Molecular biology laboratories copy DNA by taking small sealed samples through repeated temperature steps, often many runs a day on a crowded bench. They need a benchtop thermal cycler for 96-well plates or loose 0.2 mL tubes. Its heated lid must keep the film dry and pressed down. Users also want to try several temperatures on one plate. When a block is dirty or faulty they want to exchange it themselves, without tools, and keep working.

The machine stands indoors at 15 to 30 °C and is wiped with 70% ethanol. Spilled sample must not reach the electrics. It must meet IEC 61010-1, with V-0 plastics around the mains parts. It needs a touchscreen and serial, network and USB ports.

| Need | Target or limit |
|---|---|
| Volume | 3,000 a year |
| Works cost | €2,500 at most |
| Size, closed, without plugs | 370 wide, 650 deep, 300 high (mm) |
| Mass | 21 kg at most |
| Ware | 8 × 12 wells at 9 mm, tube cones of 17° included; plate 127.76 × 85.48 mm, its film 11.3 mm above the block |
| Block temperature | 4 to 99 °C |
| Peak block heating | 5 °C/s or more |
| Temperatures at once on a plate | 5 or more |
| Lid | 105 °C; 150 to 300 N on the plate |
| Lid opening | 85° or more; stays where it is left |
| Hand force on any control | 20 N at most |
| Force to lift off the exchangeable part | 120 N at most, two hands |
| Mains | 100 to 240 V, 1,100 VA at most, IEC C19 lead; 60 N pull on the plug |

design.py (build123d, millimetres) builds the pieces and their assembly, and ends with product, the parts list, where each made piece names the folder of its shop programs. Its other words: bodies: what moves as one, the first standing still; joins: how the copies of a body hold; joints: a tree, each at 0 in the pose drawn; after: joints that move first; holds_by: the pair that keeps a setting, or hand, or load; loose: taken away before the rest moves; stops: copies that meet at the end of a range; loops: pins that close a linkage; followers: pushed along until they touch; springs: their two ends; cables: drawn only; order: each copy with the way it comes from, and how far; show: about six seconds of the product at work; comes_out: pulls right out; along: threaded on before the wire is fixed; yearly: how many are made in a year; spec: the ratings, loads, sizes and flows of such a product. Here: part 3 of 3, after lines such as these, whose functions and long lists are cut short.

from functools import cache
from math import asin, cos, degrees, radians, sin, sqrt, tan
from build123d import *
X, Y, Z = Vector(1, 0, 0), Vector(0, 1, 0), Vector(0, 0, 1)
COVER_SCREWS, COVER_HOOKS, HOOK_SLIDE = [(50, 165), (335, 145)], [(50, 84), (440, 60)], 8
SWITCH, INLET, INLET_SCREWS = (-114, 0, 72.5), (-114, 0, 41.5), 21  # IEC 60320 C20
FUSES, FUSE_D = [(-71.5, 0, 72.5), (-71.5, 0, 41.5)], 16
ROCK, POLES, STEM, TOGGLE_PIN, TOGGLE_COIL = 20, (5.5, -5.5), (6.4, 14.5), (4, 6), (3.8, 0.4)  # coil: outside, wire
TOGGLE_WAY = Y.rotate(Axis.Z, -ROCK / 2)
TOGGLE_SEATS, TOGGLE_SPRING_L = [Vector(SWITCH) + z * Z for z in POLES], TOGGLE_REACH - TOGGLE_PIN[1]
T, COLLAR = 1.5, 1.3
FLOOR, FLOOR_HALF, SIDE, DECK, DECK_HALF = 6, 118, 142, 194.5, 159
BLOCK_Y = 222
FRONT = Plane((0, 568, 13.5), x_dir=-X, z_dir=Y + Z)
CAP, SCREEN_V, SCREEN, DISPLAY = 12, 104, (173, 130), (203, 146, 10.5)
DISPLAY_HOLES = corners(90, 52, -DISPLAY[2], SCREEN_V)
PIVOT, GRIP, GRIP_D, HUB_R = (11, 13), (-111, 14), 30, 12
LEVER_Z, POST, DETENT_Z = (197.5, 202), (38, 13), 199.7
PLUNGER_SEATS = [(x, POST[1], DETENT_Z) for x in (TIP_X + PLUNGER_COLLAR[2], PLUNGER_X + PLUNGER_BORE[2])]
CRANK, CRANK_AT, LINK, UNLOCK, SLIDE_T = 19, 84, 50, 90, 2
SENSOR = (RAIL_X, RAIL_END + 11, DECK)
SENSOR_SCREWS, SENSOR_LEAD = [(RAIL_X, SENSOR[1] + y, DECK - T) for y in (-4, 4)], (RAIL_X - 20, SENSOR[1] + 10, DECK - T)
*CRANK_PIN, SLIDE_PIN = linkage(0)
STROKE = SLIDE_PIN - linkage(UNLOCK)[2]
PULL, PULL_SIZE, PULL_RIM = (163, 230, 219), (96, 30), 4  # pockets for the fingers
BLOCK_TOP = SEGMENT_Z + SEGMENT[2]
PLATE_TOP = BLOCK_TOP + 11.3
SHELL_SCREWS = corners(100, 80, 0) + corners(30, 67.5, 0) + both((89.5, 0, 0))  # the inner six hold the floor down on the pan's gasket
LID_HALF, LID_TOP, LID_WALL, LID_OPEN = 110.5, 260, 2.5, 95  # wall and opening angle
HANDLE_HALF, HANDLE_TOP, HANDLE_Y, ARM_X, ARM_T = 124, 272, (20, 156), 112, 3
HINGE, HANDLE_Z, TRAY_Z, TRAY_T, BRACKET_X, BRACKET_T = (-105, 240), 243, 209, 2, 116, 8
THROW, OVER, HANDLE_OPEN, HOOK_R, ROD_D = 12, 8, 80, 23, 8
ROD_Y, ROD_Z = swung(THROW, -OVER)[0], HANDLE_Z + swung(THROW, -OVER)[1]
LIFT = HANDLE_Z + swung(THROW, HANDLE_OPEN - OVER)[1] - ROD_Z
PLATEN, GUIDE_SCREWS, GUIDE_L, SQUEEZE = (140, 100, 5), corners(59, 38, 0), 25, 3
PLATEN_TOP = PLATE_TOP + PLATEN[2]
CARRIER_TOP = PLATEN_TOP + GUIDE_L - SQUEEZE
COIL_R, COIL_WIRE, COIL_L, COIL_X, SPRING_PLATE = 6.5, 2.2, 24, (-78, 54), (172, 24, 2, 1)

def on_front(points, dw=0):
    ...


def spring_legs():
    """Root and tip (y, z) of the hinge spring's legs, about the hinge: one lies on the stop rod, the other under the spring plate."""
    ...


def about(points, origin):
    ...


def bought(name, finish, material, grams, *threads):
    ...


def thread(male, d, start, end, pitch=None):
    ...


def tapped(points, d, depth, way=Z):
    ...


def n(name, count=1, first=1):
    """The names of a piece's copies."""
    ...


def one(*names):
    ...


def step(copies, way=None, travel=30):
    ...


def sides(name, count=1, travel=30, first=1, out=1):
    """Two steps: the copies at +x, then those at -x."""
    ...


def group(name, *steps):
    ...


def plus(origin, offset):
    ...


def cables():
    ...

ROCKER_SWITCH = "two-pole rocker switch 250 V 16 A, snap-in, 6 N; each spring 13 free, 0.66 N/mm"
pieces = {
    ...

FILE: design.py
    "Rocker": bought(ROCKER_SWITCH, "black plastic", "PA6", 3),
    "Rocker plunger": bought(ROCKER_SWITCH, "white plastic", "PA6", 0.1),
    "Contact blade": bought(ROCKER_SWITCH, "brass", "brass C260", 0.4),
    "Rocker spring": bought(ROCKER_SWITCH, "steel", "spring steel", 0.1),
    "Fuse holder": bought("panel fuse holder with fuse 250 V T12.5 A", "black plastic", "PA6", 10, thread(True, 16, (0, 0, 0), (0, 0, -14), 1)),
    "Fuse cap": bought("panel fuse holder with fuse 250 V T12.5 A", "black plastic", "PA6", 5),
    "Fuse nut": bought("thin nut M16 x 1", "black plastic", "PA6", 1, thread(False, 16, (0, 0, 0), (0, 0, 4), 1)),
    "Fan": bought("fan 120 x 38, 24 V 18 W, 250 m3/h, with tachometer lead", "black plastic", "PBT-GF30", 330),
    "Display": bought("8.4 inch TFT display with touch panel and serial controller, 5 V 5 W", "#2b323c plastic", "glass", 450,
                      *tapped(about(DISPLAY_HOLES, (0, SCREEN_V)), 3, 6)),
    "Serial port": bought("D-sub DE-9 plug, right angle", "#3f6a9c plastic", "PBT-GF30", 10),
    "Network port": bought("RJ45 jack with magnetics", "nickel", "brass C260", 5),
    "USB port": bought("USB A socket, raised", "nickel", "brass C260", 4),
    "Dongle port": bought("USB A socket, upright", "nickel", "brass C260", 2),
    "Module socket": bought("blind-mate power socket connector 2 x 25 with guide holes, pitch 2.54, 5 A a pin", "black plastic", "PBT-GF30", 9),
    "Module plug": bought("blind-mate power header connector 2 x 25 with guide posts, pitch 2.54, 5 A a pin", "black plastic", "PBT-GF30", 9),
    "Lid socket": bought("latching header connector 2 x 2, pitch 3, right angle, 8 A a pin", "black plastic", "PBT-GF30", 1),
    "Lock sensor": bought("two-wire inductive proximity sensor 24 V, flat, range 3", "black plastic", "PBT-GF30", 5, *tapped(about(SENSOR_SCREWS, SENSOR), 3, 4.5)),
    "Peltier element": bought("Peltier module 16 x 80, 24 V 105 W", "white plastic", "ceramic", 18),
    "Graphite pad": bought("graphite thermal pad 16 x 80 x 0.2, adhesive on both sides", "#404040 plastic", "graphite", 0.4),
    "Zone thermistor": bought("NTC thermistor probe 10 k", "black plastic", "epoxy", 0.1),
    "Lid thermistor": bought("NTC thermistor 10 k, surface", "black plastic", "epoxy", 0.2),
    "Lid heater": bought("self-adhesive foil heater 24 V 120 W", "#b5651d plastic", "polyimide", 12),
    "Thermal cut-out": bought("bimetal thermal cut-out 130 C 10 A", "white plastic", "ceramic", 3),
    "Zone cut-out": bought("miniature thermal fuse 130 C 1 A, potted in thermal epoxy", "white plastic", "ceramic", 0.2),
    "Sink cut-out": bought("bimetal thermal cut-out 85 C 0.5 A, TO-220", "black plastic", "PBT-GF30", 2),
    "Sink thermistor": bought("NTC thermistor 10 k in a ring lug", "nickel", "copper", 1),
    "PCR plate": {**bought("96-well PCR plate 0.2 mL, half skirt, sealed", "#e8ecef plastic", "PP", 25), "prop": True},
}


def act(name, joint, grip, at, by, *curve):
    return {"act": name, "joint": joint, "from": curve[0][0], "to": curve[-1][0], "grip": grip + "-1", "at": list(at), "hold": "Chassis-1",
            "by": by, "curve": [list(p) for p in curve], "source": "worked"}


LEVER_GRIP, HANDLE_GRIP, PLATE_GRIP = (*GRIP, DECK), (HANDLE_HALF - 6, BLOCK_Y + HANDLE_Y[1] - 6, HANDLE_TOP), (63.9, BLOCK_Y, PLATE_TOP - 2)
LOCK = ["Plunger spring-1", ["Plunger pin-1", "Lever-1"], ["Cam slide-1", "Lock stud-1"], "grease"]
CLICKS = [list(pair) for pair in zip(n("Rocker plunger", 2), n("Contact blade", 2))]
CLAMP = n("Platen spring", 4) + [["Wave washer-1", "Handle arm-1"], ["Handle arm-1", "Latch pin-1"]]
HINGES = n("Hinge spring", 2) + ["bought torque hinge inserts"]
acts = [
    act("unlock module", "lever", "Lever", LEVER_GRIP, LOCK, (0, 4.5), (4, 8.5), (12, 1.2), (UNLOCK, 1.3)),
    act("lift", "module", "Pocket pull", plus(PULL, (-6, 0, PULL_SIZE[1] / 2 - 1.5)), [["Module plug-1", "Module socket-1"], "bought connector's contacts"],
        (0, 100), (5, 95), (7, 70), (90, 70)),
    act("lock module", "lever", "Lever", LEVER_GRIP, LOCK, (UNLOCK, 1.3), (12, 1.2), (4, -4.5), (0.5, -2.5), (0, 1.5)),
    act("switch on", "rocker", "Rocker", plus(SWITCH, (8, -6.3, 0)), n("Rocker spring", 2) + CLICKS, (0, 5.5), (7, 5.9), (13, -2.4), (19.5, -2.6), (ROCK, 2)),
    act("lid latch", "handle", "Handle", HANDLE_GRIP, CLAMP, (0, 8), (8, 6), (30, 1), (48, 1), (52, 3), (HANDLE_OPEN, 2)),
    act("open lid", "lid", "Handle", HANDLE_GRIP, HINGES, (0, 11), (35, 12), (75, 9), (LID_OPEN, 7)),
    act("plate in nest", "plate", "PCR plate", PLATE_GRIP, [["PCR plate-1", "Block segment-1"]], (30, -0.25), (0, -0.25)),
    act("close lid", "lid", "Handle", HANDLE_GRIP, HINGES, (LID_OPEN, 11), (70, 8), (35, 6), (0, 6)),
    act("press handle shut", "handle", "Handle", HANDLE_GRIP, CLAMP, (HANDLE_OPEN, 1), (52, 1), (48, 9), (30, 8), (8, 3), (0, 6)),
    {"act": "tap screen", "mate": "fingertip", "grip": "Display-1", "at": list(on_front([(0, SCREEN_V, 0)])[0]), "hold": "Chassis-1",
     "by": ["bought touch panel"], "curve": [[0, 0], [0.1, 1]], "source": "worked"},
    act("plate out of nest", "plate", "PCR plate", PLATE_GRIP, [["PCR plate-1", "Block segment-1"], "adhesion of the warm cones"], (0, 8), (1, 0.25), (30, 0.25)),
]

product = {
    "name": "PCR thermal cycler, 96-well block",
    "yearly": 3000,
    "pieces": pieces,
    "bodies": {
        "base": one("Chassis"),
        "lever": one("Lever"),
        "link": one("Link"),
        "slide": one("Cam slide", "Slide nut", "Link screw"),
        "plunger": one("Plunger pin"),
        "rocker": one("Rocker") + n("Rocker spring", 2),
        "pole 1": ["Rocker plunger-1"],
        "pole 2": ["Rocker plunger-2"],
        "fuse 1": ["Fuse cap-1"],
        "fuse 2": ["Fuse cap-2"],
        "module": one("Module frame", "Heat sink", "Sink gasket", "Sink thermistor", "Sink cut-out", "Module board", "Module plug", "Lid socket", "Tongue seal",
                      "Retainer", "Clamp plate", "Block seal", "Drip pan", "Module shell", "Shell grommet")
        + [c for name in ("Lock stud", "Stud nut", "Sink standoff", "Sink screw", "Board spacer", "Module board screw", "Pan screw", "Spring retainer")
           for c in n(name, 4)]
        + [c for name in ("Peltier element", "Block segment", "Zone thermistor", "Zone cut-out", "Disc springs", "Clamp screw", "Bracket screw") for c in n(name, 6)]
        + [c for name in ("Tongue standoff", "Tongue spacer", "Tongue screw", "Lug screw", "Pan gasket", "Pocket pull", "Lid bumper", "Hinge bracket", "Latch pin",
                          "Hinge rod", "Friction hub", "Hinge spring") for c in n(name, 2)] + n("Graphite pad", 12) + n("Shell screw", len(SHELL_SCREWS)),
        "lid": one("Lid tray", "Lid cover", "Spring plate") + n("Lid insert", 4) + n("Tray screw", 6)
        + [c for name in ("Friction bush", "Guide post", "Pivot bush", "Wave washer", "Pivot screw") for c in n(name, 2)],
        "handle": one("Handle", "Crank rod") + n("Handle arm", 2) + n("Arm screw", 6),
        "carrier": one("Carrier") + n("Guide bush", 2) + n("Bush nut", 2) + n("Platen spring", 4),
        "platen": one("Platen", "Platen skirt", "Lid heater", "Thermal cut-out", "Lid thermistor") + n("Insulation", 2) + n("Platen screw", 4),
        "plate": one("PCR plate"),
    },
    "joins": [[copy, host + "-1", how] for copies, host, how in (
        (n("Foot", 4), "Chassis", "glue"), (one("Earth stud"), "Chassis", "press"),
        (one("Serial port", "Network port", "USB port", "Dongle port"), "Main board", "solder"),
        (one("Badge"), "Front cover", "glue"), (n("Deck standoff", 6), "Deck", "press"),
        (one("Screen gasket"), "Screen bezel", "glue"), (one("Duct seal"), "Shield", "glue"), (one("Tongue seal"), "Module board", "glue"),
        (one("Deck grommet"), "Deck", "snap"), (one("Shell grommet") + n("Pocket pull", 2), "Module shell", "snap"),
        (one("Module socket"), "Driver board", "solder"), (one("Slide nut"), "Cam slide", "press"),
        (one("Mains switch"), "Rear panel", "snap"), (n("Rating label", 2) + one("Identity label"), "Rear panel", "glue"),
        (n("Sink standoff", 4) + n("Tongue standoff", 2), "Module frame", "press"), (one("Module plug", "Lid socket"), "Module board", "solder"),
        (n("Graphite pad", 6) + one("Sink gasket"), "Heat sink", "glue"), (n("Lid bumper", 2), "Module shell", "glue"),
        (n("Friction hub", 2), "Hinge rod", "press"), (one("Spring plate"), "Lid cover", "glue"),
        (n("Friction bush", 2), "Lid tray", "press"), (n("Lid insert", 4), "Lid cover", "press"),  # the inserts are heat-set
        (n("Spring retainer", 4), "Hinge rod", "clamp"), (one("Platen skirt", "Lid heater", "Thermal cut-out", "Lid thermistor"), "Platen", "glue"),
        (n("Insulation", 2), "Lid heater", "glue"), (n("Pan gasket", 2), "Drip pan", "glue")) for copy in copies]
    + [[a, b, "glue"] for copies in (n("Zone thermistor", 6), n("Zone cut-out", 6), n("Graphite pad", 6, 7)) for a, b in zip(copies, n("Block segment", 6))]
    + [[a, b, "glue"] for a, b in zip(n("Graphite pad", 12), 2 * n("Peltier element", 6))]
    + [[a, b, "press"] for k, b in enumerate(n("Hinge bracket", 2), 1) for a in (f"Latch pin-{k}", *n("Hinge rod", 2))],
    "joints": [
        {"name": "lever", "type": "hinge", "on": "base", "moves": "lever", "at": [*PIVOT, DECK], "axis": [0, 0, 1], "range": [0, UNLOCK],
         "holds_by": ["Plunger pin-1", "Lever-1"]},
        {"name": "link", "type": "hinge", "on": "lever", "moves": "link", "at": [*CRANK_PIN, DECK + SLIDE_T], "axis": [0, 0, 1]},
        {"name": "slide", "type": "slide", "on": "base", "moves": "slide", "at": [0, SLIDE_PIN, DECK], "axis": [0, -1, 0], "range": [-0.5, STROKE]},
        {"name": "plunger", "type": "slide", "on": "base", "moves": "plunger", "at": [*POST, DETENT_Z], "axis": [1, 0, 0], "range": [0, 1.85]},
        {"name": "rocker", "type": "hinge", "on": "base", "moves": "rocker", "at": list(SWITCH), "axis": [0, 0, 1], "range": [0, ROCK], "holds_by": CLICKS[0]},
        *[{"name": f"pole {k}", "type": "slide", "on": "rocker", "moves": f"pole {k}", "at": list(p), "axis": list(-TOGGLE_WAY), "range": [0, 1.5]}
          for k, p in enumerate(TOGGLE_SEATS, 1)],
        # A fuse cap first takes a quarter turn in its bayonet
        *[{"name": f"fuse {k}", "type": "slide", "on": "base", "moves": f"fuse {k}", "at": list(p), "axis": [0, -1, 0], "range": [0, 35], "comes_out": True}
          for k, p in enumerate(FUSES, 1)],
        {"name": "module", "type": "slide", "on": "base", "moves": "module", "at": [0, BLOCK_Y, DECK], "axis": [0, 0, 1], "range": [0, 90],
         "comes_out": True, "holds_by": "hand", "after": {"lever": UNLOCK}},
        {"name": "lid", "type": "hinge", "on": "module", "moves": "lid", "at": [0, BLOCK_Y + HINGE[0], HINGE[1]], "axis": [1, 0, 0], "range": [0, LID_OPEN],
         "holds_by": ["Friction bush-1", "Friction hub-1"], "after": {"handle": HANDLE_OPEN}},
        {"name": "handle", "type": "hinge", "on": "lid", "moves": "handle", "at": [0, BLOCK_Y, HANDLE_Z], "axis": [1, 0, 0], "range": [0, HANDLE_OPEN],
         "holds_by": ["Wave washer-1", "Handle arm-1"]},
        {"name": "carrier", "type": "slide", "on": "lid", "moves": "carrier", "at": [0, BLOCK_Y, CARRIER_TOP], "axis": [0, 0, 1], "range": [-0.2, LIFT]},
        # With no plate in the block the platen follows the carrier 3 further down
        {"name": "platen", "type": "slide", "on": "lid", "moves": "platen", "at": [0, BLOCK_Y, PLATEN_TOP], "axis": [0, 0, 1], "range": [0, LIFT - SQUEEZE]},
        {"name": "plate", "type": "slide", "on": "module", "moves": "plate", "at": [0, BLOCK_Y, BLOCK_TOP], "axis": [0, 0, 1], "range": [0, 340],
         "loose": True, "after": {"handle": HANDLE_OPEN, "lid": LID_OPEN}},
    ],
    "stops": [
        {"joint": "lever", "at": 0, "between": ["Lever-1", "Deck-1"]},
        {"joint": "lever", "at": UNLOCK, "between": ["Lever-1", "Deck-1"]},
        *[{"joint": "rocker", "at": end, "between": ["Rocker-1", "Mains switch-1"]} for end in (0, ROCK)],
        {"joint": "lid", "at": 0, "between": ["Lid tray-1", "Lid bumper-1"]},
        {"joint": "lid", "at": LID_OPEN, "between": ["Lid tray-1", "Hinge rod-2"]},
        {"joint": "handle", "at": 0, "between": ["Handle-1", "Lid cover-1"]},
        {"joint": "handle", "at": HANDLE_OPEN, "between": ["Crank rod-1", "Lid tray-1"]},
        {"joint": "platen", "at": 0, "between": ["Platen-1", "PCR plate-1"]},
    ],
    "loops": [
        {"between": ["link", "slide"], "at": [PIVOT[0], SLIDE_PIN, DECK + SLIDE_T], "axis": [0, 0, 1]},
        {"between": ["carrier", "handle"], "type": "slot", "at": [0, BLOCK_Y + ROD_Y, ROD_Z], "axis": [1, 0, 0], "along": [0, 1, 0]},
    ],
    "followers": [
        {"joint": "platen", "between": ["Platen screw-1", "Carrier-1"], "toward": -1},
        {"joint": "plunger", "between": ["Plunger pin-1", "Lever-1"], "toward": -1},
        *[{"joint": f"pole {k}", "between": pair, "toward": -1} for k, pair in enumerate(CLICKS, 1)],
    ],
    "springs": [{"copy": copy, "from": ["platen", [x, BLOCK_Y + y, PLATEN_TOP]], "to": ["carrier", [x, BLOCK_Y + y, CARRIER_TOP - T]]}
                for copy, (x, y, _) in zip(n("Platen spring", 4), GUIDE_SCREWS)]
    + [{"copy": copy, **{end: [body, [x + dx, BLOCK_Y + HINGE[0] + y, HINGE[1] + z]]
                         for end, body, dx, (_, (y, z)) in zip(("from", "to"), ("module", "lid"), (COIL_L, 0), spring_legs())}}
       for copy, x in zip(n("Hinge spring", 2), COIL_X)]
    + [{"copy": "Plunger spring-1", "from": ["plunger", list(PLUNGER_SEATS[0])], "to": ["base", list(PLUNGER_SEATS[1])]}]
    + [{"copy": f"Rocker spring-{k}", "from": ["rocker", list(p)], "to": [f"pole {k}", list(p + TOGGLE_SPRING_L * TOGGLE_WAY)]}
       for k, p in enumerate(TOGGLE_SEATS, 1)],
    "cables": cables(),
    "order": [
        step("Chassis"), step("Earth stud", -Z), step(n("Foot", 4), -Z), *[step([f"Earth {name}-{k}"], Z) for k in (1, 2) for name in ("washer", "nut")],
        step(one("Power supply", "Mains filter"), Z, 220), step(n("Floor screw", 6), -Z),
        step(n("Board post", 5), Z, 220), step(n("Post screw", 5), -Z),
        group("processor", step("Main board"), step(one("Serial port", "Network port", "USB port", "Dongle port"), Z)),
        step("@processor", Z, 160), step(n("Main board screw", 5), Z),
        group("duct", step("Duct"), step("Fan", -Z), step(n("Fan screw", 4), Z, 50), step(n("Fan nut", 4), -Z)),
        step("@duct", Z, 130), step("Shield", -Y, 50), step(n("Shield screw", 2) + one("Duct seal"), -Y),
        step(n("Wall screw", 4), X), step(n("Wall screw", 4, 7), -X),
        group("deck", step("Deck"), step(n("Deck standoff", 6), Z), step("Exhaust grille", -Z), step(n("Grille screw", 2), Z),
              step("Deck grommet", Z), step("Lock sensor", Z), step(n("Sensor screw", 2), -Z),
              group("slide", step("Cam slide"), step("Slide nut", -Z)), step("@slide", Z), step(n("Guide pin", 4), Z), step(n("Pin nut", 4), -Z),
              step("Link", Z), step("Link screw", Z), step("Lever", Z), step("Lever screw", Z),
              step("Detent post", Z), step("Post nut", -Z), step(one("Plunger body", "Plunger pin", "Plunger spring"), X, 25),
              group("driver", step("Driver board"), step("Module socket", Z)), step(n("Driver washer", 6), -Z), step("@driver", -Z), step(n("Driver screw", 6), -Z)),
        group("screen", step("Front cover"), step("Badge", FRONT.z_dir), step("Screen trim", FRONT.z_dir), step("Screen bezel", FRONT.z_dir),
              step("Screen gasket", -FRONT.z_dir),
              group("display", step("Screen bracket"), step("Display", FRONT.z_dir), step(n("Display screw", 4), -FRONT.z_dir)),
              step("@display", -FRONT.z_dir), step(n("Bezel screw", 8), -FRONT.z_dir)),
        step("@screen", Y, 220), step(n("Wall screw", 2, 5), X), step(n("Wall screw", 2, 11), -X),
        *[move for name, s, first in (("right", 1, 1), ("left", -1, 3)) for move in (
            group(name, step(f"Side cover {name}"), step(n("Cover stud", 2, first), -s * X)),
            {"put": ["@" + name], "path": [[0, -HOOK_SLIDE, 0], [60 * s, 0, 0]]},
            {"put": n("Cover screw", 2, first), "path": [[-25 * s, 0, 0], [0, 0, 80]]})],
        step("@deck", Z, 60), step(n("Deck screw", 6), Z),
        group("panel", step("Rear panel"), step(one("Mains switch", "Rocker") + n("Rocker spring", 2) + sum(CLICKS, []), -Y, 40),
              step(n("Fuse holder", 2) + n("Fuse cap", 2), -Y, 60), step(n("Fuse nut", 2), Y, 60), step(n("Rating label", 2) + one("Identity label"), -Y)),
        step("Mains inlet", -Y, 40), step("@panel", -Y, 70), step(n("Panel screw", 4) + n("Inlet screw", 2), -Y),

        group("module", step("Heat sink"), step("Sink gasket", Z), step(n("Board spacer", 4), Z),
              group("board", step("Module board"), step("Module plug", -Z), step(one("Lid socket", "Tongue seal"), Z)), step("@board", Z),
              step(n("Module board screw", 4), Z), step(one("Sink thermistor", "Sink cut-out"), Z), step(n("Lug screw", 2), Z), step(n("Graphite pad", 6), Z),
              group("zones", step("Retainer"), step(n("Block segment", 6), -Z), step(n("Zone thermistor", 6) + n("Zone cut-out", 6), -Z),
                    step(n("Graphite pad", 6, 7), -Z), step(n("Peltier element", 6), -Z)),
              step("@zones", Z), step("Clamp plate", Z), step(n("Disc springs", 6), -Z, 60), step(n("Clamp screw", 6), -Z, 80), step("Block seal", Z),
              group("pan", step("Drip pan"), step("Pan gasket", -Z), step(["Pan gasket-2"], Z)), step("@pan", Z), step(n("Pan screw", 4) + n("Tongue spacer", 2), Z),
              group("frame", step("Module frame"), step(n("Sink standoff", 4) + n("Tongue standoff", 2), Z), step(n("Lock stud", 4), -Z), step(n("Stud nut", 4), Z)),
              step("@frame", Z, 40), step(n("Sink screw", 4) + n("Tongue screw", 2), -Z), step("Module shell", Z, 60), step(n("Shell screw", len(SHELL_SCREWS)), Z, 60),
              *sides("Pocket pull"), step(n("Lid bumper", 2) + one("Shell grommet"), Z, 60),
              step("PCR plate", Z, 80),  # the user loads it later, under the open lid
              group("lid", step("Lid tray"), step(n("Guide post", 2), Z, 50), step(n("Tray screw", 2), -Z),
                    group("platen", step("Platen"), step(one("Lid heater", "Thermal cut-out", "Lid thermistor"), Z), step(n("Insulation", 2), Z),
                          step("Platen skirt", Z), step(n("Platen spring", 4), Z),
                          group("carrier", step("Carrier"), step(n("Guide bush", 2), Z), step(n("Bush nut", 2), -Z)), step("@carrier", Z), step(n("Platen screw", 4), Z, 40)),
                    step("@platen", Z, 60), step("Crank rod", X, 230), step(n("Hinge spring", 2) + n("Spring retainer", 4), Z, 60), step(n("Hinge rod", 2), X, 250),
                    *[step([f"Friction bush-{k}", f"Friction hub-{k}"], way) for k, way in ((1, X), (2, -X))],
                    group("cover", step("Lid cover"), step(n("Lid insert", 4), -Z), step("Spring plate", -Z, 60)), step("@cover", Z, 60), step(n("Tray screw", 4, 3), -Z),
                    *sides("Pivot bush"), *sides("Wave washer"), *sides("Handle arm"), *sides("Pivot screw"),
                    step("Handle", Z), *sides("Arm screw", 3), *sides("Hinge bracket"), *sides("Latch pin")),
              step("@lid", Z, 80), step(n("Bracket screw", 6), -Z)),
        step("@module", Z, 150),  # with the lever swung out, which is then closed
    ],
    "show": [
        {"move": {"handle": HANDLE_OPEN}, "seconds": 0.8}, {"move": {"lid": LID_OPEN}, "seconds": 1},
        {"move": {"plate": 30}, "seconds": 0.5}, {"move": {"plate": 0}, "seconds": 0.5},
        {"move": {"lid": 0}, "seconds": 1}, {"move": {"handle": 0}, "seconds": 0.8}, {"light": True, "seconds": 0.6},
        {"move": {"lever": UNLOCK}, "seconds": 0.6}, {"move": {"module": 80}, "seconds": 0.6},
        {"move": {"module": 0}, "seconds": 0.6}, {"move": {"lever": 0}, "seconds": 0.6},
    ],
    "spec": {
        "size": [330, 565, 272], "grams": 18800,
        "volts": 230, "watts": 900,
        "loads": [{"on": "Mains inlet-1", "newtons": 60, "way": [0, -1, 0]}],  # pulling out a 16 A coupler
        "mates": [["Block segment-1", "tube 0.2 hole"], ["Block segment-1", "pitch 9"]],
        "meets": ["water", "ethanol"], "range_c": [0, 100], "hot": {"Lid heater-1": 110, **dict.fromkeys(n("Peltier element", 6), 105)}, "acts": acts,
    },
}
